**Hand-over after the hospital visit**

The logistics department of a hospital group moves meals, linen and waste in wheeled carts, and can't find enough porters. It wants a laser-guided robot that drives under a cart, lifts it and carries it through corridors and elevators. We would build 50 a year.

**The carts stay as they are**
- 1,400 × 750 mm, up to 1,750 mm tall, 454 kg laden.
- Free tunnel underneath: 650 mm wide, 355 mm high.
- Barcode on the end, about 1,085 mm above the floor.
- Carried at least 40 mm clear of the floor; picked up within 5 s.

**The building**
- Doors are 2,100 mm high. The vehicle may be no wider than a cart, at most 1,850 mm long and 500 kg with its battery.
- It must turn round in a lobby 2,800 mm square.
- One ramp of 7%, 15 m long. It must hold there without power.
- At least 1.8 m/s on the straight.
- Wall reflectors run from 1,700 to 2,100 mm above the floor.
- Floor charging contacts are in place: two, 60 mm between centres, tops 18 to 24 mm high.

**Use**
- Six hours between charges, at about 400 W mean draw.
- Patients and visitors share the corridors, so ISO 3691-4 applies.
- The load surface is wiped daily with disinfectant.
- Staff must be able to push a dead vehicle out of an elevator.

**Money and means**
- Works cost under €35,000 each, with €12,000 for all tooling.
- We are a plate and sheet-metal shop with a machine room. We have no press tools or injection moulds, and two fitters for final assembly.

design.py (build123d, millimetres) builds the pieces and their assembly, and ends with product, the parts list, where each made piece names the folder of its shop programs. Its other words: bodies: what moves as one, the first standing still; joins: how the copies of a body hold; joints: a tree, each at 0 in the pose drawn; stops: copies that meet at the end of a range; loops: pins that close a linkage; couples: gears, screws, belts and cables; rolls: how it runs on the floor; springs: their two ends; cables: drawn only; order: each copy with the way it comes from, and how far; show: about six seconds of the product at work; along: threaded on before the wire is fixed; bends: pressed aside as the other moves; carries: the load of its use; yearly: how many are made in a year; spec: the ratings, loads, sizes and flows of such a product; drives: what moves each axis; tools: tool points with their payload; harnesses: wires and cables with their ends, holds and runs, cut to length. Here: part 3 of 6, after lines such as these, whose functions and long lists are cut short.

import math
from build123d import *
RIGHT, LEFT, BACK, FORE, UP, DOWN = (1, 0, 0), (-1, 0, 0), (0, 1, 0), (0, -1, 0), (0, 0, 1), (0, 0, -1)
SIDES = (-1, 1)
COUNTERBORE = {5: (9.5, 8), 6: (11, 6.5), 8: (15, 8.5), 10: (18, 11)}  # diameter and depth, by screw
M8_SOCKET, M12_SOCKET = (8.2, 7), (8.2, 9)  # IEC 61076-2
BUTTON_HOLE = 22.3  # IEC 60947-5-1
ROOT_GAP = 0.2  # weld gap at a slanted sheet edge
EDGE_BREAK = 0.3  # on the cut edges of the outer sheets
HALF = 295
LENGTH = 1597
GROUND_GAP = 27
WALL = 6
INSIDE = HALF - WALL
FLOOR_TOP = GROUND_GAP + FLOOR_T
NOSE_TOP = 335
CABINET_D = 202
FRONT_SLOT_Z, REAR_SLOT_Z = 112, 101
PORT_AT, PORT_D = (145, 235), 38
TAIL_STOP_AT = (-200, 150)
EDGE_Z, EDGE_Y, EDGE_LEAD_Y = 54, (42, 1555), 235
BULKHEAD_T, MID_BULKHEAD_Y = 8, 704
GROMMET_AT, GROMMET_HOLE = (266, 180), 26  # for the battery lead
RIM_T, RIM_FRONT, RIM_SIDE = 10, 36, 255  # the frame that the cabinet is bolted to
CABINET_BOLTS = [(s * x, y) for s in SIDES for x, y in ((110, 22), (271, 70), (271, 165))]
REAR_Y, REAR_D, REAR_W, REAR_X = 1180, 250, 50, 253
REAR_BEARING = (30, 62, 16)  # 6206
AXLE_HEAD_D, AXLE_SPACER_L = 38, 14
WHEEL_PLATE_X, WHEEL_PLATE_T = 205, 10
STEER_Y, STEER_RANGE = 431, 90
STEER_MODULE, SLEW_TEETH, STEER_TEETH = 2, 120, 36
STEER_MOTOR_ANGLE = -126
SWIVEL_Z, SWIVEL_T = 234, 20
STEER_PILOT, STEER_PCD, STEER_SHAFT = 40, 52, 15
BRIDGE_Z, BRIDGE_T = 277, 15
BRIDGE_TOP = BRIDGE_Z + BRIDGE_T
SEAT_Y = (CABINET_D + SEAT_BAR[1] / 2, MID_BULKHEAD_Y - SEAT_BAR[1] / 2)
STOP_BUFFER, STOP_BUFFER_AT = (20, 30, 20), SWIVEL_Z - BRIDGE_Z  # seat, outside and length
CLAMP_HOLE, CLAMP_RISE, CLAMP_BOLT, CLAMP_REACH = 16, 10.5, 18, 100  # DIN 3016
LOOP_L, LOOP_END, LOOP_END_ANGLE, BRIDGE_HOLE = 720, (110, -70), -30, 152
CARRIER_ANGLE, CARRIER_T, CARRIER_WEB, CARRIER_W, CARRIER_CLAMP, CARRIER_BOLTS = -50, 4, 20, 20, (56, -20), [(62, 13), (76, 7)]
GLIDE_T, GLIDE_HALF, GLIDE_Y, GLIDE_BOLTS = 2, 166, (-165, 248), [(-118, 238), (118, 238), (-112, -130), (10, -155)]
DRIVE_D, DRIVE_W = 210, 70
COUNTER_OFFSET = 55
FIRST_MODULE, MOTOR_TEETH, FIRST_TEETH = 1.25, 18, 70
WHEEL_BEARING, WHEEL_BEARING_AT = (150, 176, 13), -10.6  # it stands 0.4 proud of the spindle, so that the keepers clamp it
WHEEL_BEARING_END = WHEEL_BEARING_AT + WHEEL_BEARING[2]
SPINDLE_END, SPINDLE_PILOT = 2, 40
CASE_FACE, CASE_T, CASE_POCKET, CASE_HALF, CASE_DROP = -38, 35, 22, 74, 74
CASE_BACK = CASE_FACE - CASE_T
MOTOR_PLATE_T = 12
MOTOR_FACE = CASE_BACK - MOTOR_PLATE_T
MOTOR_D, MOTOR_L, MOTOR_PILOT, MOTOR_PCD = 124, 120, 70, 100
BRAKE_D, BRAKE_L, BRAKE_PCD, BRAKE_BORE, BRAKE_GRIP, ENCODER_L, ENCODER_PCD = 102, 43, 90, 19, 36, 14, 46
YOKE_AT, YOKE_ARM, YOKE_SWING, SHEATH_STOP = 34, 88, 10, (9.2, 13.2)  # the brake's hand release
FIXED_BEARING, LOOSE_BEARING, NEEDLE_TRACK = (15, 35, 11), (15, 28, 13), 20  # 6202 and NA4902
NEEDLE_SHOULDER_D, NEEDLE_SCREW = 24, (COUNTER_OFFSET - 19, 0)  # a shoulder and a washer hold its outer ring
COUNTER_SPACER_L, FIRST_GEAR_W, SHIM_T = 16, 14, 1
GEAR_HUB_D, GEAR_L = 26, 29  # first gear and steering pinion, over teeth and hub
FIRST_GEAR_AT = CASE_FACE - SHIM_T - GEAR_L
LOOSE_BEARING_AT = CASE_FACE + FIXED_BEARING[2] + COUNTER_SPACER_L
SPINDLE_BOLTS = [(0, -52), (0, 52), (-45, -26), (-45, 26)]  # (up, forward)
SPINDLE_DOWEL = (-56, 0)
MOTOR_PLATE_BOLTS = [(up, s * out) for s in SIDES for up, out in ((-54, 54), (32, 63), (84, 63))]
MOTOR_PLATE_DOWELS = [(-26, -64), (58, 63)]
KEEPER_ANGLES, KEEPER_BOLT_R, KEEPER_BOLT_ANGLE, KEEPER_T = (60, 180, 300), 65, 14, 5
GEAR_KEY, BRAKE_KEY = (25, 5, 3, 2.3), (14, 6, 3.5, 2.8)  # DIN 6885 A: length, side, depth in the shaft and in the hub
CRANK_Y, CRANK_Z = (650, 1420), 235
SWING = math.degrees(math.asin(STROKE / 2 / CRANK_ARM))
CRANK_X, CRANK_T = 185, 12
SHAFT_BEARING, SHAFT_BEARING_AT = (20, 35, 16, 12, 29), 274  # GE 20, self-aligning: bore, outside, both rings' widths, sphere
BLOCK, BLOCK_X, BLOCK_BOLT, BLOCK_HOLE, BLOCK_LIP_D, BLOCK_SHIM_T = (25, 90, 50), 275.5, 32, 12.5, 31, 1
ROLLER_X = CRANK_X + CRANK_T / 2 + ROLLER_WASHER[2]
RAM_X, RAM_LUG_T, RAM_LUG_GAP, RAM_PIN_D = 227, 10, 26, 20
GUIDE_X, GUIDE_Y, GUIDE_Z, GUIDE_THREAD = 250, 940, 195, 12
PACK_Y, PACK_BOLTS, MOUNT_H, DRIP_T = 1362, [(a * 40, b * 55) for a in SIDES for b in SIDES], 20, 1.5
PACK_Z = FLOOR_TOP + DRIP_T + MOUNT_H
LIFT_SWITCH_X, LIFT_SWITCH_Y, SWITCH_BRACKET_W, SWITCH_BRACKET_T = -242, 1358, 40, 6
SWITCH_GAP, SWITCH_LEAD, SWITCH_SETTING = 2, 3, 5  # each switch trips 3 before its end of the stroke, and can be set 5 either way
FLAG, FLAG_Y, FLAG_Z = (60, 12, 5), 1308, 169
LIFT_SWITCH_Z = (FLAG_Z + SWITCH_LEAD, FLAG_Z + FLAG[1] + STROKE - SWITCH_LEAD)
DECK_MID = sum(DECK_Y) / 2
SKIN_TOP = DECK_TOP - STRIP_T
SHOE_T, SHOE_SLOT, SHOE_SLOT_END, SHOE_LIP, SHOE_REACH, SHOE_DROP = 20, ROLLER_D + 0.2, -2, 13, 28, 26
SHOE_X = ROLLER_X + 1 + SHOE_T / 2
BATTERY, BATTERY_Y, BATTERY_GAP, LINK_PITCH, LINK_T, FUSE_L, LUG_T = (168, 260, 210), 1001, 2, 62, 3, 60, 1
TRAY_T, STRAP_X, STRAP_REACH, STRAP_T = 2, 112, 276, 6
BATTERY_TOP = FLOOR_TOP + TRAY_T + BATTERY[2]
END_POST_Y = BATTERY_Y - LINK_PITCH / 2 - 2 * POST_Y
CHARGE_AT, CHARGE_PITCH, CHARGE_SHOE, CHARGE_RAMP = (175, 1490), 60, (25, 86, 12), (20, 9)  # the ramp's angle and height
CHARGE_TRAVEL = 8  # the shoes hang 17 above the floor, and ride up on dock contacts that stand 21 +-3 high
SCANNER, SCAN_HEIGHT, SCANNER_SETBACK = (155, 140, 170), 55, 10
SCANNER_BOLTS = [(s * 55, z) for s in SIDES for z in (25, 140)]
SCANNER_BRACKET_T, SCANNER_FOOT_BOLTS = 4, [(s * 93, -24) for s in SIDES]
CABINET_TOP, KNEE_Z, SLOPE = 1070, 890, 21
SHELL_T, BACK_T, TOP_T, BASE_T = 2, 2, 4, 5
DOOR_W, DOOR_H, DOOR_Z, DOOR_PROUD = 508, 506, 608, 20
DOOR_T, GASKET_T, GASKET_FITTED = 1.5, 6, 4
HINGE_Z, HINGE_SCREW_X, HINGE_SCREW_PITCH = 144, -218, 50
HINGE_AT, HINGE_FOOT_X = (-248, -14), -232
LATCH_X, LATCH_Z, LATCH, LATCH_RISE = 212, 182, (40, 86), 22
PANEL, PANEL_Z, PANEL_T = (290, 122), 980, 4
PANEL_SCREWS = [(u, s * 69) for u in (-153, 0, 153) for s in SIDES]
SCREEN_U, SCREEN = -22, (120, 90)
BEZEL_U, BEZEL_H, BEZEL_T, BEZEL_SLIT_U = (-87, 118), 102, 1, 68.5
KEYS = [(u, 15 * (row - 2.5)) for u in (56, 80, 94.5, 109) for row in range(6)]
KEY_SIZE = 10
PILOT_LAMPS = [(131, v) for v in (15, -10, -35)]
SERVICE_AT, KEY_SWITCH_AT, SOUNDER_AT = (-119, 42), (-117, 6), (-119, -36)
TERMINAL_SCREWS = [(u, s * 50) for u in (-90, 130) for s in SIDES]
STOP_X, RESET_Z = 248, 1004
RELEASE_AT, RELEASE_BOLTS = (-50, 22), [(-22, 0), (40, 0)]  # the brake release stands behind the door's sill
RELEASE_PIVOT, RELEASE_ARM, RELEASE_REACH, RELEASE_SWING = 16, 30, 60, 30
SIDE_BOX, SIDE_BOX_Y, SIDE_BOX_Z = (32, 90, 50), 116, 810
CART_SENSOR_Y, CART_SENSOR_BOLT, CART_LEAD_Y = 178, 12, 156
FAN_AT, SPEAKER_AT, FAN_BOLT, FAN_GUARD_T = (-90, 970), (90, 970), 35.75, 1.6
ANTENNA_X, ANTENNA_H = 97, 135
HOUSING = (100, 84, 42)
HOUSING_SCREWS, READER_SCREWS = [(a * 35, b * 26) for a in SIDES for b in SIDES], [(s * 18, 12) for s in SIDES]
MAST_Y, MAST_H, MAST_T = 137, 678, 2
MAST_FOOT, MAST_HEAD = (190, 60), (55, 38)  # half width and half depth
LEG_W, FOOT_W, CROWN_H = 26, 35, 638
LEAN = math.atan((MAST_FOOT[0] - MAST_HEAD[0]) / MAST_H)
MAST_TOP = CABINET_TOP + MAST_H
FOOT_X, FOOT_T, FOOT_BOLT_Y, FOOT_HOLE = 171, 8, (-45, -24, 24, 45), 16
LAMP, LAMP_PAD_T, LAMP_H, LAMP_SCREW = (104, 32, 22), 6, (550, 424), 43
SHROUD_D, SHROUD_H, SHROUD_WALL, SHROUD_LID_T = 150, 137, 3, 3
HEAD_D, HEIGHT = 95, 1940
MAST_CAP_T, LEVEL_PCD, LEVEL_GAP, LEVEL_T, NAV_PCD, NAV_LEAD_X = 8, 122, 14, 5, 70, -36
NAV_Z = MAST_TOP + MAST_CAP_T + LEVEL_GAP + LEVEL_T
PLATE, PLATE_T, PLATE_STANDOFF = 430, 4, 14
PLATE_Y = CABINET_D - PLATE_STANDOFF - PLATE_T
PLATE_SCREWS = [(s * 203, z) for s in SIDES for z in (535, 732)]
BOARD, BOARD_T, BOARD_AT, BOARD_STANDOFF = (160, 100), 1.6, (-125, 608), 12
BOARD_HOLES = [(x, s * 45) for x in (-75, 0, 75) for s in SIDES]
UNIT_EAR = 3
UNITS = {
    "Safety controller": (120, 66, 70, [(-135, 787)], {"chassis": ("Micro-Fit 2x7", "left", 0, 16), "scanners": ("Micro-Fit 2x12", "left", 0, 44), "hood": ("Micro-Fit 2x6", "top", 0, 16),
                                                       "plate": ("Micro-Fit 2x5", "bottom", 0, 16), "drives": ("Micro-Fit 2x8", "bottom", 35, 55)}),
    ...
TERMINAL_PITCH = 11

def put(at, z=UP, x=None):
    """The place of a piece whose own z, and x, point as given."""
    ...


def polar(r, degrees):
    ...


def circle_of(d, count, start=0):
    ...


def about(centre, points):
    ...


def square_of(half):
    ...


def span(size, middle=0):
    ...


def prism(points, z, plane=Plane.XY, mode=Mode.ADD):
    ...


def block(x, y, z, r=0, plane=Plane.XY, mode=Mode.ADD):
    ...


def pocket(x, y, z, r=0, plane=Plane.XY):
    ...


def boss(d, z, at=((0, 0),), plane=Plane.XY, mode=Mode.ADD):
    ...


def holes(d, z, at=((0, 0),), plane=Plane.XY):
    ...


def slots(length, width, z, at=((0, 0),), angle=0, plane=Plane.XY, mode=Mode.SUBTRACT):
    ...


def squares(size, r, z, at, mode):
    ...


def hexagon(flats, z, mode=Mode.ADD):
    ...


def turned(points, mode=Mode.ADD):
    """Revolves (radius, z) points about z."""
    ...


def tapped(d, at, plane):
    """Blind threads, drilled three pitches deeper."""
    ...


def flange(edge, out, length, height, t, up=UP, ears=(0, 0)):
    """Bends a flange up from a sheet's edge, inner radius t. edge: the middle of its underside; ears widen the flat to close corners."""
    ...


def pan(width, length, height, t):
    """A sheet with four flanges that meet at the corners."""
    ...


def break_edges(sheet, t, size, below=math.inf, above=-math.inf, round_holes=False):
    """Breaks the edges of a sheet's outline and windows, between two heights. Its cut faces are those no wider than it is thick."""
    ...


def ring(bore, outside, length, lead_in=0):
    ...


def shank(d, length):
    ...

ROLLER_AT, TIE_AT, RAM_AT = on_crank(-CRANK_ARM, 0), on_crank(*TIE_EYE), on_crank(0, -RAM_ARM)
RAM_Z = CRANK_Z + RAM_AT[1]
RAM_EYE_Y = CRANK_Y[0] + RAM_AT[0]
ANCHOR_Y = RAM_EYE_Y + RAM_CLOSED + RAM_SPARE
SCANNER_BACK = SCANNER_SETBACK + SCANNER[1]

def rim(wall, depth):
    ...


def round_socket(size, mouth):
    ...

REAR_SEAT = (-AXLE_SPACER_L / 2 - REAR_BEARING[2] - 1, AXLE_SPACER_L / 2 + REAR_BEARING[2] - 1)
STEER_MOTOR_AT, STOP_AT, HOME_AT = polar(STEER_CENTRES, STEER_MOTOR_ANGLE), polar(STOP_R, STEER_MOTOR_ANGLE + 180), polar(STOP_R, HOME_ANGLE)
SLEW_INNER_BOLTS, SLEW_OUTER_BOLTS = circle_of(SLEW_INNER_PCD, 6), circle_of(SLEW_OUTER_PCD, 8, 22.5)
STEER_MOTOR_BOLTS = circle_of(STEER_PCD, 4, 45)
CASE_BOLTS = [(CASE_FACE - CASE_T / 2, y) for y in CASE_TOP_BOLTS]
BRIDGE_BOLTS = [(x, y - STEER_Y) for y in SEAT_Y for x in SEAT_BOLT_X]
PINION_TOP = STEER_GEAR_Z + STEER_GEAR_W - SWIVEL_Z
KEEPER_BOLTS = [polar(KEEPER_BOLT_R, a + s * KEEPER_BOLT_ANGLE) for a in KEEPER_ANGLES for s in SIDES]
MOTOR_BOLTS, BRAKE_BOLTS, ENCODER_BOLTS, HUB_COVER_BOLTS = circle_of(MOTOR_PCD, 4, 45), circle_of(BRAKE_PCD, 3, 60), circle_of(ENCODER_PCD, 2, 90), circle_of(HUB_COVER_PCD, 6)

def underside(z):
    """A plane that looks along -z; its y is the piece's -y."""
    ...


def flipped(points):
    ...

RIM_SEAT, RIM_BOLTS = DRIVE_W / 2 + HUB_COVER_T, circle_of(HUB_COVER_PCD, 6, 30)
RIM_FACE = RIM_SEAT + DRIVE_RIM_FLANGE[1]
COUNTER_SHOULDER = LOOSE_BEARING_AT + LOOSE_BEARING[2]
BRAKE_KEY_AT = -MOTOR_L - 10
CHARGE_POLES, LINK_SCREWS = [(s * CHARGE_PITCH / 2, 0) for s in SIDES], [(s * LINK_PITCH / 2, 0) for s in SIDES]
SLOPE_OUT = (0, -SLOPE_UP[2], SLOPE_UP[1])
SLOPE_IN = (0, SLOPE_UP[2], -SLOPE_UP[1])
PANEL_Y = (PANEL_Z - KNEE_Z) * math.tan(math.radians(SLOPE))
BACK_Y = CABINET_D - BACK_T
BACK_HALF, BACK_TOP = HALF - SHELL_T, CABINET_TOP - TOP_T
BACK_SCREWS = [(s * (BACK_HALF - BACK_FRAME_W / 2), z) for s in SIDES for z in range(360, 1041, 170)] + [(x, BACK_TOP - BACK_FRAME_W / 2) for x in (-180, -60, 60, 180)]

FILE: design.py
def make_cabinet_back(edge_break=EDGE_BREAK):
    """With grilles for the fan and the loudspeaker."""
    through = (0, BACK_T)
    with BuildPart() as back:
        block(span(2 * BACK_HALF - 3), (NOSE_TOP + 1, BACK_TOP - 1.5), through, 2)
        holes(6.5, through, BACK_SCREWS)
        holes(8.7, through, PLATE_SCREWS)
        for centre in (FAN_AT, SPEAKER_AT):
            holes(4.5, through, about(centre, square_of(FAN_BOLT)))
            for rise, length in ((4, 74), (12, 70), (20, 62), (28, 48)):
                slots(length, 5, through, about(centre, [(0, s * rise) for s in SIDES]))
        break_edges(back, BACK_T, edge_break)
    return back.part


def make_cabinet_base():
    with BuildPart() as base:
        prism(rim(SHELL_T, BACK_Y), (0, BASE_T))
        holes(9.5, (0, BASE_T), CABINET_BOLTS)
        holes(4, (0, BASE_T), about(RELEASE_AT, RELEASE_BOLTS))
    return base.part


def make_sensor_guard():
    """Open to the rear and to the cabinet; its outer face lies at z = 0."""
    depth, length, height = SIDE_BOX
    t = DOOR_T
    y, ear = height / 2 - 2 * t, t - ROOT_GAP
    with BuildPart() as guard:
        block((2 * t, length), (-y, y), (0, t))
        flange((length / 2 + t, y, 0), BACK, length - 2 * t, depth, t, ears=(ear, 0))
        flange((length / 2 + t, -y, 0), FORE, length - 2 * t, depth, t, ears=(0, ear))
        flange((2 * t, 0, 0), LEFT, 2 * y, depth, t, ears=(ear, ear))
        holes(5.5, (0, t), [(0, depth / 2)], Plane.YZ)
    return guard.part


def make_cart_sensor():
    with BuildPart() as sensor:
        block((CART_LEAD_Y - CART_SENSOR_Y - 10, 22), span(36), (0, 18), 2)
        boss(12, (22, 24), [(s * 8, 9) for s in SIDES], Plane.YZ)
        holes(3, (0, 8), [(0, s * CART_SENSOR_BOLT) for s in SIDES])
        round_socket(M8_SOCKET, Plane(origin=(CART_LEAD_Y - CART_SENSOR_Y, 0, 0), z_dir=DOWN))
    return sensor.part


HINGE_SCREWS = [(HINGE_SCREW_X, a * HINGE_Z + b * HINGE_SCREW_PITCH / 2) for a in SIDES for b in SIDES]
LATCH_AXES = [(LATCH_X, s * LATCH_Z + LATCH_RISE) for s in SIDES]


def make_door(edge_break=EDGE_BREAK):
    """The face lies at z = 0, with y pointing down."""
    with BuildPart() as door:
        pan(DOOR_W, DOOR_H, DOOR_PROUD - GASKET_FITTED, DOOR_T)
        holes(4.5, (0, DOOR_T), HINGE_SCREWS)
        holes(BUTTON_HOLE, (0, DOOR_T), flipped(LATCH_AXES))
        holes(6.3, (0, DOOR_T), flipped(about((0, -2 * LATCH_RISE), LATCH_AXES)))
        break_edges(door, DOOR_T, edge_break, above=3 * DOOR_T)
    return door.part


def make_door_gasket():
    with BuildPart() as gasket:
        block(span(DOOR_W + 4), span(DOOR_H + 4), (0, GASKET_T), 2)
        pocket(span(DOOR_W - 15), span(DOOR_H - 15), (0, GASKET_T), 2)
    return gasket.part


def make_hinge_foot():
    """The pin lies on z."""
    foot, face = HINGE_FOOT_X - HINGE_AT[0], -HINGE_AT[1]
    with BuildPart() as leaf:
        prism([(0, -3.5), (foot + 6, -3.5, 2), (foot + 6, face), (foot - 3.5, face), (foot - 3.5, 3.5), (0, 3.5)], span(26))
        boss(7, span(26))
        boss(4, span(62))
        holes(4, (-face, 9 - face), [(foot, s * 7) for s in SIDES], Plane.XZ)
    return leaf.part


def make_hinge_leaf():
    screw, door = HINGE_SCREW_X - HINGE_AT[0], DOOR_T - DOOR_PROUD - HINGE_AT[1]
    with BuildPart() as leaf:
        prism([(-3.5, door, 3), (screw + 7, door), (screw + 7, 3.5), (-3.5, 3.5, 3)], span(62))
        pocket((-4, screw - 6), (door, 4), span(26.2))
        holes(4.1, span(62))
        holes(4, (-3.5, -door), [(screw, s * HINGE_SCREW_PITCH / 2) for s in SIDES], Plane.XZ)
    return leaf.part


def make_latch_housing():
    with BuildPart() as housing:
        block(span(LATCH[0]), span(LATCH[1], -LATCH_RISE), (0, 4), 6)
        chamfer(housing.edges().group_by(Axis.Z)[-1], 1)
        pocket(span(28), (-58, -18), (2, 4), 4)
        boss(22, (-14, 0))
        boss(6, (-3, 0), [(0, -2 * LATCH_RISE)])
        holes(26.2, (1, 4))
        holes(10.1, (-14, 1))
    return housing.part


PAWL_DEPTH, PAWL_T, PAWL_RAMP = DOOR_PROUD + SHELL_T, 4, 3
PAWL_BACK = -PAWL_DEPTH - PAWL_T


def make_latch_knob():
    with BuildPart() as knob:
        boss(26, (1, 4))
        block(span(6), span(24), (4, 6), 2)
        boss(10, (-PAWL_DEPTH, 1))
        block(span(7), span(7), (PAWL_BACK, -PAWL_DEPTH))
        holes(4, (PAWL_BACK, 7 - PAWL_DEPTH))
    return knob.part


def make_latch_pawl():
    with BuildPart() as pawl:
        block((-7, 22), span(14), (PAWL_BACK, -PAWL_DEPTH), 5)
        pocket(span(7), span(7), (PAWL_BACK, -PAWL_DEPTH))
        for s in SIDES:  # the ramps draw the door onto its gasket
            prism([(s * 1.5, -PAWL_DEPTH), (s * 7, -PAWL_DEPTH), (s * 7, -PAWL_DEPTH - PAWL_RAMP)], (7, 22), Plane.YZ, Mode.SUBTRACT)
        prism([(17, -PAWL_DEPTH), (22, -PAWL_DEPTH), (22, -PAWL_DEPTH - PAWL_RAMP)], span(14), Plane.XZ, Mode.SUBTRACT)
    return pawl.part


def make_release_base():
    with BuildPart() as base:
        block((-30, RELEASE_REACH), span(22), (0, 4), 3)
        for s in SIDES:
            prism([(-10, 4), (10, 4), (10, RELEASE_PIVOT + 9, 8), (-10, RELEASE_PIVOT + 9, 8)], span(3, s * 4.6), Plane.XZ)
        boss(6, span(12), [(0, RELEASE_PIVOT)], Plane.XZ)
        block((RELEASE_REACH - 6, RELEASE_REACH), span(14), (4, RELEASE_PIVOT + RELEASE_ARM + 7))
        holes(5.2, (RELEASE_REACH - 6, RELEASE_REACH), [(0, RELEASE_PIVOT + RELEASE_ARM)], Plane.YZ)
        holes(4.5, (0, 4), RELEASE_BOLTS)
    return base.part


def make_release_lever():
    """Pivots about y. The brake is open only while it is held over."""
    with BuildPart() as arm:
        block(span(14), (-7, 80), span(6), 6, Plane.XZ)
        turned([(0, 55), (10, 55, 2), (10, 145, 6), (0, 145)])
        holes(6.1, span(6), plane=Plane.XZ)
        holes(5.2, span(14), [(0, RELEASE_ARM)], Plane.YZ)
    return arm.part


SERVICE_SCREWS = about(SERVICE_AT, [(s * 12.5, 0) for s in SIDES])  # D-sub 9, IEC 60807-3 size E
SERVICE_PINS = [(2.77 * (2 - k), 1.4) for k in range(5)] + [(2.77 * (1.5 - k), -1.4) for k in range(4)]


def make_panel_plate(edge_break=EDGE_BREAK):
    through = (-PANEL_T, 0)
    with BuildPart() as plate:
        block(span(PANEL[0] + 32), span(PANEL[1] + 30), through, 5)
        pocket(span(SCREEN[0] + 1, SCREEN_U), span(SCREEN[1] + 1), through, 2)
        pocket((KEYS[0][0] - 6, KEYS[-1][0] + 6), (KEYS[0][1] - 6, KEYS[-1][1] + 6), through, 2)
        pocket(span(20, SERVICE_AT[0]), span(11.4, SERVICE_AT[1]), through, 2)
        holes(BUTTON_HOLE, through, [KEY_SWITCH_AT, SOUNDER_AT])
        holes(6.5, through, PILOT_LAMPS)
        holes(4, through, PANEL_SCREWS)
        holes(3, through, TERMINAL_SCREWS + SERVICE_SCREWS)
        break_edges(plate, PANEL_T, edge_break)
    return plate.part


def make_bezel(edge_break=EDGE_BREAK):
    through = (0, BEZEL_T)
    with BuildPart() as bezel:
        block(BEZEL_U, span(BEZEL_H), through, 2)
        pocket(span(SCREEN[0], SCREEN_U), span(SCREEN[1]), through, 2)
        squares(KEY_SIZE + 0.8, 2, through, KEYS, Mode.SUBTRACT)
        slots(BEZEL_H - 6, 3, through, [(BEZEL_SLIT_U, 0)], 90)
        break_edges(bezel, BEZEL_T, edge_break, above=BEZEL_T / 2)
    return bezel.part


def make_terminal():
    """Display, keypad and three pilot lamps in one case, behind the panel plate."""
    with BuildPart() as terminal:
        block((-95, 138), span(110), (-3, 0), 3)
        block((-84, 124), span(100), (-26, -3), 3)
        block(span(SCREEN[0], SCREEN_U), span(SCREEN[1]), (0, PANEL_T - 0.5), 2)
        squares(KEY_SIZE, 2, (0, PANEL_T + 3), KEYS, Mode.ADD)
        boss(6, (0, PANEL_T + 2), PILOT_LAMPS)
        holes(3.4, (-3, 0), TERMINAL_SCREWS)
        pocket(span(7.3), span(7.3), (-26, -20))  # Micro-Fit socket
    return terminal.part


def make_service_port():
    with BuildPart() as port:
        block(span(31), span(12.5), (0, 1), 2)
        prism([(-8.5, 4, 2), (-7.3, -4, 2), (7.3, -4, 2), (8.5, 4, 2)], (-12, 6))
        prism([(-9.9, 5.35, 2.5), (-8.1, -5.35, 2.5), (8.1, -5.35, 2.5), (9.9, 5.35, 2.5)], (-4.5, 0))  # rear shell 19.3 x 10.7
        holes(1.1, (2, 6), SERVICE_PINS)
        holes(3.2, (0, 1), [(s * 12.5, 0) for s in SIDES])
    return port.part


def make_jack_post():
    with BuildPart() as post:
        turned([*shank(3, 6), (0, 0)])
        hexagon(4.75, (0, 5))
        holes(2.8, (1, 5))  # 4-40 UNC
    return post.part


BARREL_DEPTH = 36
BARREL = [(0, -BARREL_DEPTH), (10, -BARREL_DEPTH), (10, -14), (11, -14), (11, 0)]  # M22 x 1.5, with the contacts inside


def make_key_switch():
    with BuildPart() as switch:
        turned([*BARREL, (12.5, 0), (12.5, 2), (8, 4), (8, 10, 1), (0, 10)])
        pocket(span(2), span(9), (4, 10))
    return switch.part


def make_sounder():
    with BuildPart() as sounder:
        turned([*BARREL, (15.5, 0), (15.5, 10, 2), (0, 10)])
        holes(2, (7, 10), circle_of(14, 6) + [(0, 0)])
    return sounder.part


def make_reset_button():
    with BuildPart() as button:
        turned([*BARREL, (14.5, 0), (14.5, 3, 1), (10.5, 3), (10.5, 1), (10, 1), (10, 2.5), (0, 2.5)])
    return button.part


def make_stop_body():
    with BuildPart() as body:
        turned([*BARREL, (19, 0), (19, 3, 1), (14, 3), (14, 17, 1.5), (9.1, 17), (9.1, 2), (0, 2)])
    return body.part


def make_tail_stop_body():
    """A low stop button inside a guard ring."""
    with BuildPart() as body:
        turned([*BARREL, (31, 0), (31, 26, 2), (27, 26), (27, 2), (9.1, 2), (9.1, -12), (0, -12)])
        pocket(span(70), span(36), (8, 20))
    return body.part


def make_stop_head():
    with BuildPart() as head:
        turned([(0, -32), (9, -32), (9, -20), (12, -20), (12, -13), (16, -10), (16, 0, 4), (0, 0)])
    return head.part


def make_antenna():
    with BuildPart() as antenna:
        turned([(0, 9), (3, 9), (3, 4), (6.5, 4), (6.5, 36), (5, 42), (4.5, 100), (2.5, ANTENNA_H, 2), (0, ANTENNA_H)])
    return antenna.part


def make_antenna_socket():
    with BuildPart() as socket:
        hexagon(16, (0, 4))
        boss(6, (4, 9))
        boss(10, (-14, 0))
        holes(8.2, (-14, -10))  # SMA
    return socket.part


def make_reader_housing():
    width, depth, height = HOUSING
    with BuildPart() as housing:
        block(span(width), span(depth), (0, height), 14)
        fillet(housing.edges().group_by(Axis.Z)[-1], 12)
        with BuildPart(mode=Mode.SUBTRACT) as room:
            block(span(width - 6), span(depth - 6), (0, height - 3), 11)
            fillet(room.edges().group_by(Axis.Z)[-1], 9)
        boss(9, (0, height - 2.5), HOUSING_SCREWS)
        holes(2.8, (0, 12), HOUSING_SCREWS)
        pocket(span(44), (6, 24), (-depth / 2, 4 - depth / 2), 3, Plane.XZ)  # the reader's window faces the cart
    return housing.part


def make_barcode_reader():
    with BuildPart() as reader:
        block(span(52), (-10, 35), (0, 27), 3)
        block(span(40), (35, 37), (8, 22))
        holes(4, (0, 8), READER_SCREWS)
        round_socket(M8_SOCKET, underside(0))
    return reader.part


def make_fan():
    with BuildPart() as fan:
        block(span(80), span(80), (0, 25), 4)
        holes(76, (0, 25))
        boss(34, (0, 24))
        for angle in (45, 135):
            slots(84, 4, (0, 3), angle=angle, mode=Mode.ADD)
        with Locations((0, 0, 14)):
            with PolarLocations(26, 7):
                Box(21, 17, 1.2, rotation=(50, 0, 0))
        holes(4, (0, 25), square_of(FAN_BOLT))
    return fan.part


def make_fan_guard():
    through = (0, FAN_GUARD_T)
    with BuildPart() as guard:
        for d in (74, 59, 44, 29):
            boss(d + FAN_GUARD_T, through)
            holes(d - FAN_GUARD_T, through)
        for angle in (45, 135):
            slots(96, 3, through, angle=angle, mode=Mode.ADD)
        boss(8, through, square_of(FAN_BOLT))
        holes(4.5, through, square_of(FAN_BOLT))
    return guard.part


def make_loudspeaker():
    with BuildPart() as speaker:
        block(span(82), span(82), (0, 6), 5)
        turned([(0, 6), (38, 6), (22, 22), (22, 34), (0, 34)])
        turned([(0, 0), (36, 0), (12, 18), (0, 15)], Mode.SUBTRACT)
        holes(4, (0, 6), square_of(FAN_BOLT))
    return speaker.part


# ---------------------------------------------------------------- mast

def leg_x(z):
    return MAST_FOOT[0] - z * math.tan(LEAN)


def leg_y(z):
    return MAST_FOOT[1] - z * (MAST_FOOT[1] - MAST_HEAD[1]) / MAST_H


def mast_side(inset):
    """The mast's taper, seen from the side."""
    return [(s * (leg_y(z) - inset), z) for s, z in ((-1, -10), (1, -10), (1, MAST_H + 10), (-1, MAST_H + 10))]


def arch(inset, knee_r):
    """The opening between the legs: upright at the feet, then along the legs to a round crown."""
    x, shift = MAST_FOOT[0] - FOOT_W + inset, inset / math.cos(LEAN) - LEG_W
    knee, apex = (MAST_FOOT[0] + shift - x) / math.tan(LEAN), (MAST_FOOT[0] + shift) / math.tan(LEAN)
    crown_r = (apex - CROWN_H - inset) * math.sin(LEAN) / (1 - math.sin(LEAN))
    return [(x, 0), (x, knee, knee_r), (0, apex, crown_r), (-x, knee, knee_r), (-x, 0)]


def leg_body(inset):
    with BuildPart() as body:
        prism([(-10, -10), *[(leg_x(z) - inset / math.cos(LEAN), z) for z in (-10, MAST_H + 10)], (-10, MAST_H + 10)], (-100, 100), Plane.XZ)
        prism(mast_side(inset), (-20, 250), Plane.YZ, Mode.INTERSECT)
        fillet([e for e in body.edges() if e.length > MAST_H and e.center().X > 0], 3 * MAST_T - inset)
    return body.part


def lamp_plane(side, height):
    return Plane(origin=(side * leg_x(height), 0, height), x_dir=(-side * math.sin(LEAN), 0, math.cos(LEAN)), z_dir=(side * math.cos(LEAN), 0, math.sin(LEAN)))


LAMP_SCREWS = [(s * LAMP_SCREW, 0) for s in SIDES]


def make_mast_leg(edge_break=EDGE_BREAK):
    """A tapered channel; the flanges of the two legs meet above the crown."""
    with BuildPart() as leg:
        add(leg_body(0))
        add(leg_body(MAST_T), mode=Mode.SUBTRACT)
        prism([(0, ROOT_GAP), (250, ROOT_GAP), (250, MAST_H - ROOT_GAP), (40, MAST_H - ROOT_GAP), (25, MAST_H), (0, MAST_H)], (-100, 100), Plane.XZ, Mode.INTERSECT)
        prism(arch(0, MAST_T), (-100, 100), Plane.XZ, Mode.SUBTRACT)
        for height in LAMP_H:
            holes(12, (-MAST_T - 1, 1), plane=lamp_plane(1, height))
            holes(2.8, (-MAST_T - 1, 1), LAMP_SCREWS, lamp_plane(1, height))
        break_edges(leg, MAST_T, edge_break, below=MAST_H - MAST_T)  # the cap is welded on above
    return leg.part


def make_mast_arch():
    """The strip that closes both channels."""
    with BuildPart() as strip:
        prism(arch(MAST_T, 2 * MAST_T), (-100, 100), Plane.XZ)
        prism(arch(0, MAST_T), (-100, 100), Plane.XZ, Mode.SUBTRACT)
        prism(mast_side(MAST_T + ROOT_GAP / 2), (-250, 250), Plane.YZ, Mode.INTERSECT)
    return strip.part


def make_cable_bush():
    """Four fingers snap behind the mast's foot."""
    r = FOOT_HOLE / 2 - 0.05
    with BuildPart() as bush:
        turned([(7, -TOP_T - 1), (r + 0.85, -TOP_T - 1), (r + 0.85, 0), (r, 0), (r, FOOT_T + 0.1), (r + 0.55, FOOT_T + 0.1), (r - 0.4, FOOT_T + 2.5), (7, FOOT_T + 2.5)])
        for angle in (45, 135):
            slots(2 * FOOT_HOLE, 2, (1, FOOT_T + 2.5), angle=angle)
    return bush.part


def make_mast_foot():
    inner, outer, y = MAST_FOOT[0] - FOOT_W + MAST_T - FOOT_X, leg_x(FOOT_T) - MAST_T - ROOT_GAP / 2 - FOOT_X, leg_y(FOOT_T) - MAST_T - ROOT_GAP / 2
    with BuildPart() as foot:
        prism([(inner, -y), (outer, -y, 5), (outer, y, 5), (inner, y)], (0, FOOT_T))
        holes(FOOT_HOLE, (0, FOOT_T))
        holes(8, (0, FOOT_T), [(0, y) for y in FOOT_BOLT_Y])
    return foot.part


LEVEL_STUDS, NAV_BOLTS, SHROUD_SCREW_ANGLES = circle_of(LEVEL_PCD, 3, 90), circle_of(NAV_PCD, 3), (-90, 30, 150)
SHROUD_SEAT_D, SHROUD_SEAT_L = SHROUD_D - 2 * SHROUD_WALL + 1, MAST_CAP_T + 2
MAST_CAP_D = SHROUD_SEAT_D - 0.5


def radial(d, angle):
    """A plane on the rim of the mast cap or the shroud."""
    return Plane(origin=(*polar(d / 2, angle), MAST_CAP_T / 2), x_dir=UP, z_dir=(*polar(1, angle), 0))


def make_mast_cap():
    with BuildPart() as cap:
        boss(MAST_CAP_D, (0, MAST_CAP_T))
        holes(20, (0, MAST_CAP_T), [(NAV_LEAD_X, 0)])
        holes(5, (0, MAST_CAP_T), LEVEL_STUDS)
        for angle in SHROUD_SCREW_ANGLES:
            tapped(4, [(0, 0)], radial(MAST_CAP_D, angle))
    return cap.part


def make_levelling_plate():
    with BuildPart() as plate:
        boss(LEVEL_PCD + 17, (0, LEVEL_T))
        holes(20, (0, LEVEL_T), [(NAV_LEAD_X, 0)])
        holes(5.5, (0, LEVEL_T), LEVEL_STUDS + NAV_BOLTS)
    return plate.part


def make_navigation_scanner():
    top, neck = HEIGHT - NAV_Z, MAST_TOP + SHROUD_H - NAV_Z - 8
    with BuildPart() as scanner:
        turned([(0, 0), (52, 0), (52, neck, 2), (HEAD_D / 2, neck), (HEAD_D / 2, top, 2), (0, top)])
        holes(13, (-HEAD_D / 2, 3 - HEAD_D / 2), [(0, top - 24)], Plane.XZ)  # lens
        holes(5, (0, 10), NAV_BOLTS)
        round_socket(M12_SOCKET, Plane(origin=(NAV_LEAD_X, 0, 0), z_dir=DOWN))
    return scanner.part


def make_shroud():
    with BuildPart() as shroud:
        boss(SHROUD_D, (0, SHROUD_H - SHROUD_LID_T))
        holes(SHROUD_D - 2 * SHROUD_WALL, (0, SHROUD_H))
        holes(SHROUD_SEAT_D, (0, SHROUD_SEAT_L))
        for angle in SHROUD_SCREW_ANGLES:
            holes(4.5, (-SHROUD_WALL - 1, 1), plane=radial(SHROUD_D, angle))
    return shroud.part


def make_shroud_lid():
    return ring(HEAD_D + 3, SHROUD_D, SHROUD_LID_T)


def make_lamp():
    length, width, height = LAMP
    with BuildPart() as lamp:
        prism([(-length / 2, 0), (length / 2, 0), (length / 2, height - 7, 13), (0, height + 1, 120), (-length / 2, height - 7, 13)], span(width), Plane.XZ)
        fillet([e for e in lamp.edges() if abs(e.center().Y) > width / 2 - 0.1 and e.center().Z > 0.1], 9)
        holes(3.8, (0, height), LAMP_SCREWS)
        holes(7.4, (6, height), LAMP_SCREWS)
    return lamp.part


def make_lamp_pad():
    through = (0, LAMP_PAD_T)
    with BuildPart() as pad:
        block(span(LAMP[0] + 2), span(LAMP[1] + 2), through, 10)
        holes(4, through, LAMP_SCREWS)
        holes(8, through)  # keeps the wires off the edge of the leg's larger hole
    return pad.part


# ---------------------------------------------------------------- controls

def unit_screws(name):
    width, height, depth = UNITS[name][:3]
    corners = [(a * (width / 2 + 6), b * (height / 2 - 8)) for a in SIDES for b in SIDES]
    return corners if depth >= 100 else corners[::3]


def socket_plane(name, socket):
    """The mouth of a socket on its unit; z is the way its plug comes out."""
    width, height, _, _, sockets = UNITS[name]
    _, face, along, rise = sockets[socket]
    if face == "left":
        return Plane(origin=(-width / 2, along, rise), x_dir=BACK, z_dir=LEFT)
    way = 1 if face == "top" else -1
    return Plane(origin=(along, way * height / 2, rise), x_dir=RIGHT, z_dir=(0, way, 0))


def make_unit(name):
    """A cased unit on two ears, with its sockets; deep ones have cooling ribs."""
    width, height, depth, _, sockets = UNITS[name]
    with BuildPart() as unit:
        block(span(width + 22), span(height), (0, UNIT_EAR), 3)
        block(span(width), span(height), (UNIT_EAR, depth), 2)
        holes(4.5, (0, UNIT_EAR), unit_screws(name))
        if depth >= 60:
            slots(height - 12, 4, (depth - 4, depth), [(x, 0) for x in range(8 - width // 2, width // 2 - 4, 9)], 90)
        for socket, (plug, *_) in sockets.items():
            mouth = socket_plane(name, socket)
            if plug == "ferrule":
                holes(7.5, (-10, 0), [(s * TERMINAL_PITCH / 2, 0) for s in SIDES], mouth)
            elif plug == "SMA":
                holes(8.4, (-4, 0), plane=mouth)
            elif plug == "SB50":
                for s in SIDES:
                    pocket(span(16.6, s * 9.5), span(16.1), (-15, 0), plane=mouth)
            elif plug.startswith("Mini"):
                pocket(span(5.8), span(10), (-9, 0), plane=mouth)
            else:
                pocket(span(3 * int(plug.split("x")[1]) + 1.3), span(7.3), (-6, 0), plane=mouth)
            if name == "Fuse block" and mouth.origin.Y > 0:
                block(span(16, mouth.origin.X), span(30), (depth, depth + 5), 2)
    return unit.part


UNIT_SCREWS = [p for name, unit in UNITS.items() for centre in unit[3] for p in about(centre, unit_screws(name))]


def make_control_plate():
    middle, through = (0, -DOOR_Z), (-PLATE_T, 0)
    with BuildPart() as plate:
        block(span(PLATE), span(PLATE), through, 8)
        holes(7, through, about(middle, PLATE_SCREWS))
        holes(4, through, about(middle, UNIT_SCREWS))
        holes(4.2, through, about(middle, about(BOARD_AT, BOARD_HOLES)))
    return plate.part


def make_io_board():
    with BuildPart() as board:
        block(span(BOARD[0]), span(BOARD[1]), (0, BOARD_T))
        holes(3.2, (0, BOARD_T), BOARD_HOLES)
    return board.part


# ---------------------------------------------------------------- where the copies sit

ON_AXLE = put((0, STEER_Y, DRIVE_D / 2), RIGHT, UP)
ON_MOTOR = ON_AXLE * Pos(0, 0, MOTOR_FACE)
ON_ROTOR = ON_MOTOR * Rot(0, 0, 180 / MOTOR_TEETH)
MOTOR_TAIL = put((0, 0, -MOTOR_L), DOWN)
ON_YOKE = ON_MOTOR * MOTOR_TAIL * Pos(0, 0, YOKE_AT)
ON_COUNTER = ON_AXLE * Pos(COUNTER_OFFSET, 0, 0)
ON_SWIVEL = Pos(0, STEER_Y, SWIVEL_Z)
ON_PINION = ON_SWIVEL * Pos(*STEER_MOTOR_AT) * Rot(0, 0, STEER_MOTOR_ANGLE + 180 + 180 / STEER_TEETH)
ON_BRIDGE = Pos(0, STEER_Y, BRIDGE_Z)

ON_CARRIER = ON_SWIVEL * Rot(0, 0, CARRIER_ANGLE)
ON_CLAMP = [ON_BRIDGE * Pos(*LOOP_END, BRIDGE_T) * Rot(0, 0, LOOP_END_ANGLE), ON_CARRIER * put((*CARRIER_CLAMP, BRIDGE_TOP - SWIVEL_Z), UP, LEFT), ON_SWIVEL * put((-CLAMP_REACH, 0, 0), DOWN, BACK)]
ON_REAR = [put((s * REAR_X, REAR_Y, REAR_D / 2), (s, 0, 0), (0, s, 0)) for s in SIDES]
ON_CRANK = [put((0, y, CRANK_Z), RIGHT) * Rot(0, 0, SWING) for y in CRANK_Y]
ON_BLOCK = [put((s * BLOCK_X, y, CRANK_Z), UP, (-s, 0, 0)) for y in CRANK_Y for s in SIDES]
ON_SHAFT_BEARING = [put((s * SHAFT_BEARING_AT, y, CRANK_Z), RIGHT) for y in CRANK_Y for s in SIDES]
ON_ROLLER = [put((s * ROLLER_X, y + ROLLER_AT[0], CRANK_Z + ROLLER_AT[1]), (s, 0, 0)) for y in CRANK_Y for s in SIDES]
ON_FORK = [put((s * CRANK_X, y + TIE_AT[0], CRANK_Z + TIE_AT[1]), (s, 0, 0), way) for y, way in zip(CRANK_Y, (BACK, FORE)) for s in SIDES]
ON_RAM = put((RAM_X, ANCHOR_Y, RAM_Z), DOWN, FORE)
ON_RAM_PIN = [put((RAM_X - RAM_LUG_GAP / 2 - RAM_LUG_T, y, RAM_Z), RIGHT) for y in (RAM_EYE_Y, ANCHOR_Y)]
ON_GUIDE = [put((s * GUIDE_X, GUIDE_Y, GUIDE_Z), UP, (s, 0, 0)) for s in SIDES]
ON_PACK = Pos(0, PACK_Y, PACK_Z)
FLAG_X = -SHOE_X - SHOE_T / 2 - FLAG[2]
ON_SWITCH = [put((FLAG_X - SWITCH_GAP, LIFT_SWITCH_Y, z), LEFT) for z in LIFT_SWITCH_Z]
SWITCH_NUT_AT = FLAG_X - SWITCH_GAP - LIFT_SWITCH_X
ON_TRAY = Pos(0, BATTERY_Y, FLOOR_TOP)
POST_TOP = BATTERY_TOP + 3
ON_LINK = [*[put((s * LINK_PITCH / 2, BATTERY_Y, POST_TOP), UP, BACK) for s in SIDES], Pos(0, 2 * BATTERY_Y - END_POST_Y, POST_TOP)]
ON_END_POST = [put((s * LINK_PITCH / 2, END_POST_Y, POST_TOP + t), UP, BACK) for s, t in ((1, LINK_T), (-1, LUG_T))]
ON_CHARGE = Pos(*CHARGE_AT, FLOOR_TOP)
ON_CHARGE_SHOE = [ON_CHARGE * Pos(x, y, -CHARGE_TRAVEL) for x, y in CHARGE_POLES]
ON_BRACKET = [put((0, SCANNER_BACK, FLOOR_TOP)), put((0, LENGTH - SCANNER_BACK, FLOOR_TOP), UP, LEFT)]
ON_SCANNER = [place * Pos(0, 0, z - SCAN_HEIGHT - FLOOR_TOP) for place, z in zip(ON_BRACKET, (FRONT_SLOT_Z, REAR_SLOT_Z))]
ON_DECK = Pos(0, DECK_MID, SKIN_TOP)
ON_TOP = Pos(0, MAST_Y, CABINET_TOP)
ON_HEAD = Pos(0, MAST_Y, MAST_TOP)
ON_NAV = Pos(0, MAST_Y, NAV_Z)
ON_LAMP = [ON_TOP * lamp_plane(s, height).offset(LAMP_PAD_T).location for height in LAMP_H for s in SIDES]
ON_PANEL = put((0, PANEL_Y, PANEL_Z), SLOPE_OUT) * Pos(0, 0, -SHELL_T)
ON_DOOR = put((0, -DOOR_PROUD, DOOR_Z), FORE)
ON_HINGE = [Pos(*HINGE_AT, DOOR_Z + s * HINGE_Z) for s in SIDES]
ON_LATCH = [ON_DOOR * Pos(*p) for p in LATCH_AXES]
ON_STOP = [ON_TOP * Pos(s * STOP_X, 0) for s in SIDES]
ON_TAIL_STOP = put((TAIL_STOP_AT[0], LENGTH, TAIL_STOP_AT[1]), BACK)
ON_RESET = [put((s * HALF, MAST_Y, RESET_Z), (s, 0, 0)) for s in SIDES]
ON_CART_SENSOR = [put((s * HALF, CART_SENSOR_Y, SIDE_BOX_Z), (s, 0, 0)) for s in SIDES]
ON_ANTENNA = [ON_TOP * Pos(s * ANTENNA_X, 0) for s in SIDES]
ON_PORT = put((PORT_AT[0], 0, PORT_AT[1]), FORE)
ON_RELEASE = Pos(*RELEASE_AT, NOSE_TOP + BASE_T)
ON_RELEASE_PIVOT = ON_RELEASE * Pos(0, 0, RELEASE_PIVOT)
ON_BACK = put((0, BACK_Y, 0), FORE)
ON_PLATE = put((0, PLATE_Y, 0), FORE)


def on(places, z=0, points=((0, 0),), way=UP):
    """Copies at height z and at the points of one place or several."""
    return [place * put((x, y, z), way) for place in (places if isinstance(places, list) else [places]) for x, y in points]


def keyed(place, d, z, key):
    return place * put((d / 2 - key[2], 0, z), RIGHT, UP)


# Cable tie mounts: what each sticks to, where, its normal, the way of the bundle, and the bundle's diameter.
WINDOW_X, WALL_LANE, WHEEL_LANE = 238, 266, 190
FLOOR_LANE = [(WINDOW_X + 18, 295), (WALL_LANE + 8, 475), (WALL_LANE, 665), (WALL_LANE, 750), (WHEEL_LANE, 880), (WHEEL_LANE, 1060), (WHEEL_LANE, 1240)]


def on_back(x, z, along, d):
    return "Cabinet back-1", (x, BACK_Y, z), FORE, along, d


def on_bulkhead(x, z, d):
    return "Front bulkhead-1", (x, CABINET_D - BULKHEAD_T, z), FORE, UP, d


def on_floor(x, y, d):
    return "Floor plate-1", (x, y, FLOOR_TOP), UP, BACK, d


def on_right_wall(y, d):
    return "Side wall-2", (INSIDE, y, GROMMET_AT[1]), LEFT, BACK, d


def on_rear_scanner(x, z, normal, along, d):
    return "Safety scanner-2", tuple((ON_SCANNER[1] * Pos(x, -20, z)).position), normal, along, d


TIES = {
    # Pump and charging cables, down the right side
    "p1": on_back(-25, 355, RIGHT, 14), "p2": on_back(180, 355, RIGHT, 14), "p3": on_bulkhead(WINDOW_X, 280, 14), "p4": on_bulkhead(WINDOW_X, 150, 14),
    **{f"p{k}": on_floor(x, y, 14) for k, (x, y) in enumerate(FLOOR_LANE, 5)}, "p12": on_floor(WHEEL_LANE, 1385, 13),
    # Battery lead, along the right wall
    "b1": ("Battery strap-2", (STRAP_X, 858, BATTERY_TOP + STRAP_T), UP, RIGHT, 15), **{f"b{k}": on_right_wall(y, 15) for k, y in enumerate(range(735, 280, -150), 2)}, "b6": on_bulkhead(185, 255, 15),
    # Drive unit
    "d1": ("Fuse block-1", (118, PLATE_Y - 50, 420), FORE, UP, 16.5), "d2": ("Bridge-1", (70, 251, BRIDGE_TOP), UP, BACK, 16.5),
    "d3": ("Traction motor stator-1", tuple((ON_MOTOR * Pos(0, MOTOR_D / 2 + 2, -95)).position), FORE, LEFT, 6),
    # Signals, down the left side
    "s1": on_back(-245, 705, UP, 15), "s2": on_back(-245, 490, UP, 18.5), "s3": on_back(-WINDOW_X, 385, UP, 18.5), "s4": on_bulkhead(-WINDOW_X, 290, 18.5), "s5": on_bulkhead(-WINDOW_X, 150, 14),
    **{f"s{k}": on_floor(-x, y, 13) for k, (x, y) in enumerate(FLOOR_LANE, 6)},
    **{f"f{k}": ("Nose-1", (x, WALL, 275), BACK, RIGHT, d) for k, x, d in ((1, -140, 10), (2, 60, 10), (3, 215, 4.2))}, "f4": ("Nose-1", (INSIDE, 140, 160), LEFT, UP, 4.2),
    "v1": ("Hydraulic power pack-1", (-140, PACK_Y - 45, PACK_Z + 60), FORE, UP, 4.2),
    "v2": ("Hydraulic power pack-1", (-85, PACK_Y - 20, PACK_Z + 104), UP, RIGHT, 4.2), "w1": ("Switch bracket-1", (LIFT_SWITCH_X, LIFT_SWITCH_Y, 110), LEFT, UP, 7.3),
    "w2": ("Floor plate-1", (-226, 1322, FLOOR_TOP), UP, LEFT, 8.6),
    # The tail's cables rise through the scan plane on the scanner's flank, behind its window
    "r1": on_floor(-WHEEL_LANE, 1440, 9), "r2": on_rear_scanner(SCANNER[0] / 2, SCAN_HEIGHT + 15, LEFT, UP, 9), "r3": on_rear_scanner(-SCANNER[0] / 4, SCANNER[2], UP, RIGHT, 5.8),
    # Hood
    "m1": on_back(-268, 740, UP, 9.1), "m2": on_back(-220, 850, RIGHT, 7.5), "m3": on_back(-55, 850, RIGHT, 7.5), "m4": on_back(0, 945, UP, 9.6),
    "m5": on_back(195, 850, RIGHT, 4.3), "m6": on_back(-75, 1026, RIGHT, 6.6), "m7": on_back(75, 1026, RIGHT, 3.4),
    "t1": on_back(-185, 930, UP, 10.9), **{f"t{k}": on_back(x, 1041, RIGHT, 7.7) for k, x in ((2, -130), (3, 10), (4, 150))},
    "q1": ("Operator terminal-1", tuple((ON_PANEL * Pos(-55, -25, -PANEL_T - 26)).position), SLOPE_IN, RIGHT, 3.8),
    # Control plate
    "n1": ("Control plate-1", (-45, PLATE_Y, 705), FORE, RIGHT, 5.4), "n2": ("Converter-1", (-20, PLATE_Y - 22, 603), LEFT, UP, 3.8), "k1": ("Vehicle computer-1", (-42, PLATE_Y - 60, 787), LEFT, UP, 4.2),
    "n3": ("Vehicle computer-1", (36, PLATE_Y - 80, 754), DOWN, RIGHT, 9),
}

PLACES = {
    "Floor plate": [Pos(0, 0, GROUND_GAP)],
    "Nose": [Pos()],
    "Tail": [put((0, LENGTH, 0), UP, LEFT)],
    "Side wall": [put((s * (HALF - WALL / 2), 0, 0), RIGHT) for s in SIDES],
    "Front bulkhead": [put((0, CABINET_D, 0), FORE)],
    "Mid bulkhead": [put((0, MID_BULKHEAD_Y + BULKHEAD_T, 0), FORE)],
    "Seat bar": [Pos(0, y, BRIDGE_Z) for y in SEAT_Y],
    "Nose rim": [Pos(0, 0, NOSE_TOP - RIM_T)],
    "Wheel plate": on(ON_REAR, WHEEL_PLATE_X + WHEEL_PLATE_T / 2 - REAR_X),
    "Block ledge": [put((s * INSIDE, y, CRANK_Z - BLOCK[2] / 2 - BLOCK_SHIM_T), UP, (s, 0, 0)) for y in CRANK_Y for s in SIDES],
    "Guide ledge": on(ON_GUIDE, 0, [(INSIDE - GUIDE_X, 0)]),
    "Ledge rib": [put((s * INSIDE, GUIDE_Y, FLOOR_TOP), (0, -s, 0), (s, 0, 0)) for s in SIDES],
    "Anchor lug": [put((RAM_X + s * (RAM_LUG_GAP + RAM_LUG_T) / 2, ANCHOR_Y, RAM_Z), RIGHT) for s in SIDES],
    "Grommet": [put((GROMMET_AT[0], CABINET_D, GROMMET_AT[1]), FORE)],
    "Safety edge": [put((s * HALF, EDGE_LEAD_Y, EDGE_Z), BACK, (s, 0, 0)) for s in SIDES],
    "Scanner bracket": ON_BRACKET,
    "Safety scanner": ON_SCANNER,
    "Scanner screw": [place * put((x, SCANNER_BRACKET_T, z), BACK) for place in ON_SCANNER for x, z in SCANNER_BOLTS],
    "Scanner foot screw": on(ON_BRACKET, SCANNER_BRACKET_T, SCANNER_FOOT_BOLTS),
    "Pendant socket": [ON_PORT],
    "Pendant nut": on(ON_PORT, -WALL, way=DOWN),
    "Rear hub": ON_REAR,
    "Rear tyre": ON_REAR,
    "Rear bearing inner ring": [place * Pos(0, 0, z) for place in ON_REAR for z in (REAR_SEAT[0], REAR_SEAT[1] - REAR_BEARING[2])],
    "Rear bearing outer ring": [place * Pos(0, 0, z) for place in ON_REAR for z in (REAR_SEAT[0], REAR_SEAT[1] - REAR_BEARING[2])],
    "Axle spacer": [place * Pos(0, 0, z) for place in ON_REAR for z in (REAR_SEAT[0] + REAR_BEARING[2], REAR_SEAT[0] - AXLE_SPACER_L)],
    "Rear circlip": on(ON_REAR, REAR_SEAT[1]),
    "Rear axle": on(ON_REAR, HALF - REAR_X, way=DOWN),
    "Axle washer": on(ON_REAR, WHEEL_PLATE_X - REAR_X, way=DOWN),
    "Axle nut": on(ON_REAR, WHEEL_PLATE_X - REAR_X - 3, way=DOWN),
    "Bridge": [ON_BRIDGE],
    "Bridge washer": on(ON_BRIDGE, BRIDGE_T, BRIDGE_BOLTS),
    "Bridge screw": on(ON_BRIDGE, BRIDGE_T + 2, BRIDGE_BOLTS),
    "Slewing ring gear": on(ON_SWIVEL, SWIVEL_T),
    "Slewing inner ring": on(ON_SWIVEL, SWIVEL_T),
    "Slewing outer screw": on(ON_BRIDGE, BRIDGE_T - COUNTERBORE[8][1], SLEW_OUTER_BOLTS),
    "Slewing inner screw": on(ON_SWIVEL, SWIVEL_T + 11, SLEW_INNER_BOLTS),
    "Swivel plate": [ON_SWIVEL],
    "Steering gear motor": on(ON_SWIVEL, 0, [STEER_MOTOR_AT]),
    "Steering motor shaft": [ON_PINION],
    "Steering motor screw": on(ON_SWIVEL, SWIVEL_T - 8, about(STEER_MOTOR_AT, STEER_MOTOR_BOLTS)),
    "Steering pinion": on(ON_PINION, PINION_TOP, way=DOWN),
    "Gear key": [keyed(ON_PINION, STEER_SHAFT, PINION_TOP - GEAR_L / 2, GEAR_KEY), keyed(ON_COUNTER, FIXED_BEARING[0], FIRST_GEAR_AT + GEAR_L / 2, GEAR_KEY)],
    "Gear circlip": on(ON_PINION, PINION_TOP) + on(ON_COUNTER, FIRST_GEAR_AT - 1),
    "Stop pin": on(ON_BRIDGE, 0, [STOP_AT]),
    "Stop buffer": on(ON_BRIDGE, STOP_BUFFER_AT, [STOP_AT]),
    "Proximity switch": on(ON_BRIDGE, -SWITCH_GAP, [HOME_AT], DOWN) + ON_SWITCH,
    "Switch nut": on(ON_SWIVEL, SWIVEL_T, [HOME_AT]) + on(ON_SWITCH, SWITCH_NUT_AT) + on(ON_SWITCH, SWITCH_NUT_AT - SWITCH_BRACKET_T, way=DOWN),
    "Cable clamp": ON_CLAMP,
    "Clamp screw": on(ON_CLAMP, 2, [(CLAMP_BOLT, 0)]) + on(ON_CARRIER, -CARRIER_T, CARRIER_BOLTS, DOWN),
    "Cable carrier": [ON_CARRIER],
    "Glide sheet": on(ON_BRIDGE, BRIDGE_T),
    "Glide screw": on(ON_BRIDGE, BRIDGE_T + GLIDE_T, GLIDE_BOLTS),
    "Gear case": on(ON_AXLE, CASE_BACK),
    "Case screw": on(ON_SWIVEL, SWIVEL_T - 11, CASE_BOLTS),
    "Wheel spindle": [ON_AXLE],
    "Spindle screw": on(ON_AXLE, CASE_BACK + 11, SPINDLE_BOLTS, DOWN),
    "Dowel": on(ON_AXLE, CASE_FACE - 10, [SPINDLE_DOWEL]) + on(ON_AXLE, CASE_BACK - 6, MOTOR_PLATE_DOWELS),
    "Motor plate": [ON_MOTOR],
    "Motor plate screw": on(ON_MOTOR, 0, MOTOR_PLATE_BOLTS, DOWN),
    "Traction motor stator": [ON_MOTOR],
    "Traction motor rotor": [ON_ROTOR],
    "Motor screw": on(ON_MOTOR, MOTOR_PLATE_T - 6.5, MOTOR_BOLTS),
    "Brake key": [keyed(ON_ROTOR, BRAKE_BORE, BRAKE_KEY_AT, BRAKE_KEY)],
    "Brake body": [ON_MOTOR * MOTOR_TAIL],
    "Brake disc": [ON_ROTOR * MOTOR_TAIL],
    "Brake yoke": [ON_YOKE],
    "Brake screw": on(ON_MOTOR * MOTOR_TAIL, BRAKE_GRIP, BRAKE_BOLTS),
    "Encoder housing": on(ON_MOTOR * MOTOR_TAIL, BRAKE_L),
    "Encoder disc": on(ON_ROTOR * MOTOR_TAIL, BRAKE_L),
    "Encoder screw": on(ON_MOTOR * MOTOR_TAIL, BRAKE_L + 3, ENCODER_BOLTS),
    "Countershaft": [ON_COUNTER],
    "First gear": on(ON_COUNTER, FIRST_GEAR_AT),
    "Counter spacer": on(ON_COUNTER, LOOSE_BEARING_AT - COUNTER_SPACER_L),
    "Gear shim": on(ON_COUNTER, CASE_FACE - SHIM_T),
    "Fixed bearing inner ring": on(ON_COUNTER, CASE_FACE),
    "Fixed bearing outer ring": on(ON_COUNTER, CASE_FACE),
    "Loose bearing inner ring": on(ON_COUNTER, COUNTER_SHOULDER, way=DOWN),
    "Loose bearing outer ring": on(ON_COUNTER, LOOSE_BEARING_AT),
    "Needle washer": on(ON_AXLE, SPINDLE_END, [NEEDLE_SCREW]),
    "Needle screw": on(ON_AXLE, SPINDLE_END + 1, [NEEDLE_SCREW]),
    "Drive hub": [ON_AXLE],
    "Drive rim": [ON_AXLE],
    "Rim screw": on(ON_AXLE, RIM_FACE, RIM_BOLTS),
    "Drive tyre": [ON_AXLE],
    "Wheel bearing inner ring": on(ON_AXLE, WHEEL_BEARING_AT),
    "Wheel bearing outer ring": on(ON_AXLE, WHEEL_BEARING_AT),
    "Hub snap ring": on(ON_AXLE, WHEEL_BEARING_AT - 2.5),
    "Wheel seal": on(ON_AXLE, -DRIVE_W / 2),
    "Bearing keeper": [ON_AXLE * Pos(0, 0, WHEEL_BEARING_END) * Rot(0, 0, a) for a in KEEPER_ANGLES],
    "Keeper screw": on(ON_AXLE, WHEEL_BEARING_END + KEEPER_T, KEEPER_BOLTS),
    "Hub cover": on(ON_AXLE, DRIVE_W / 2),
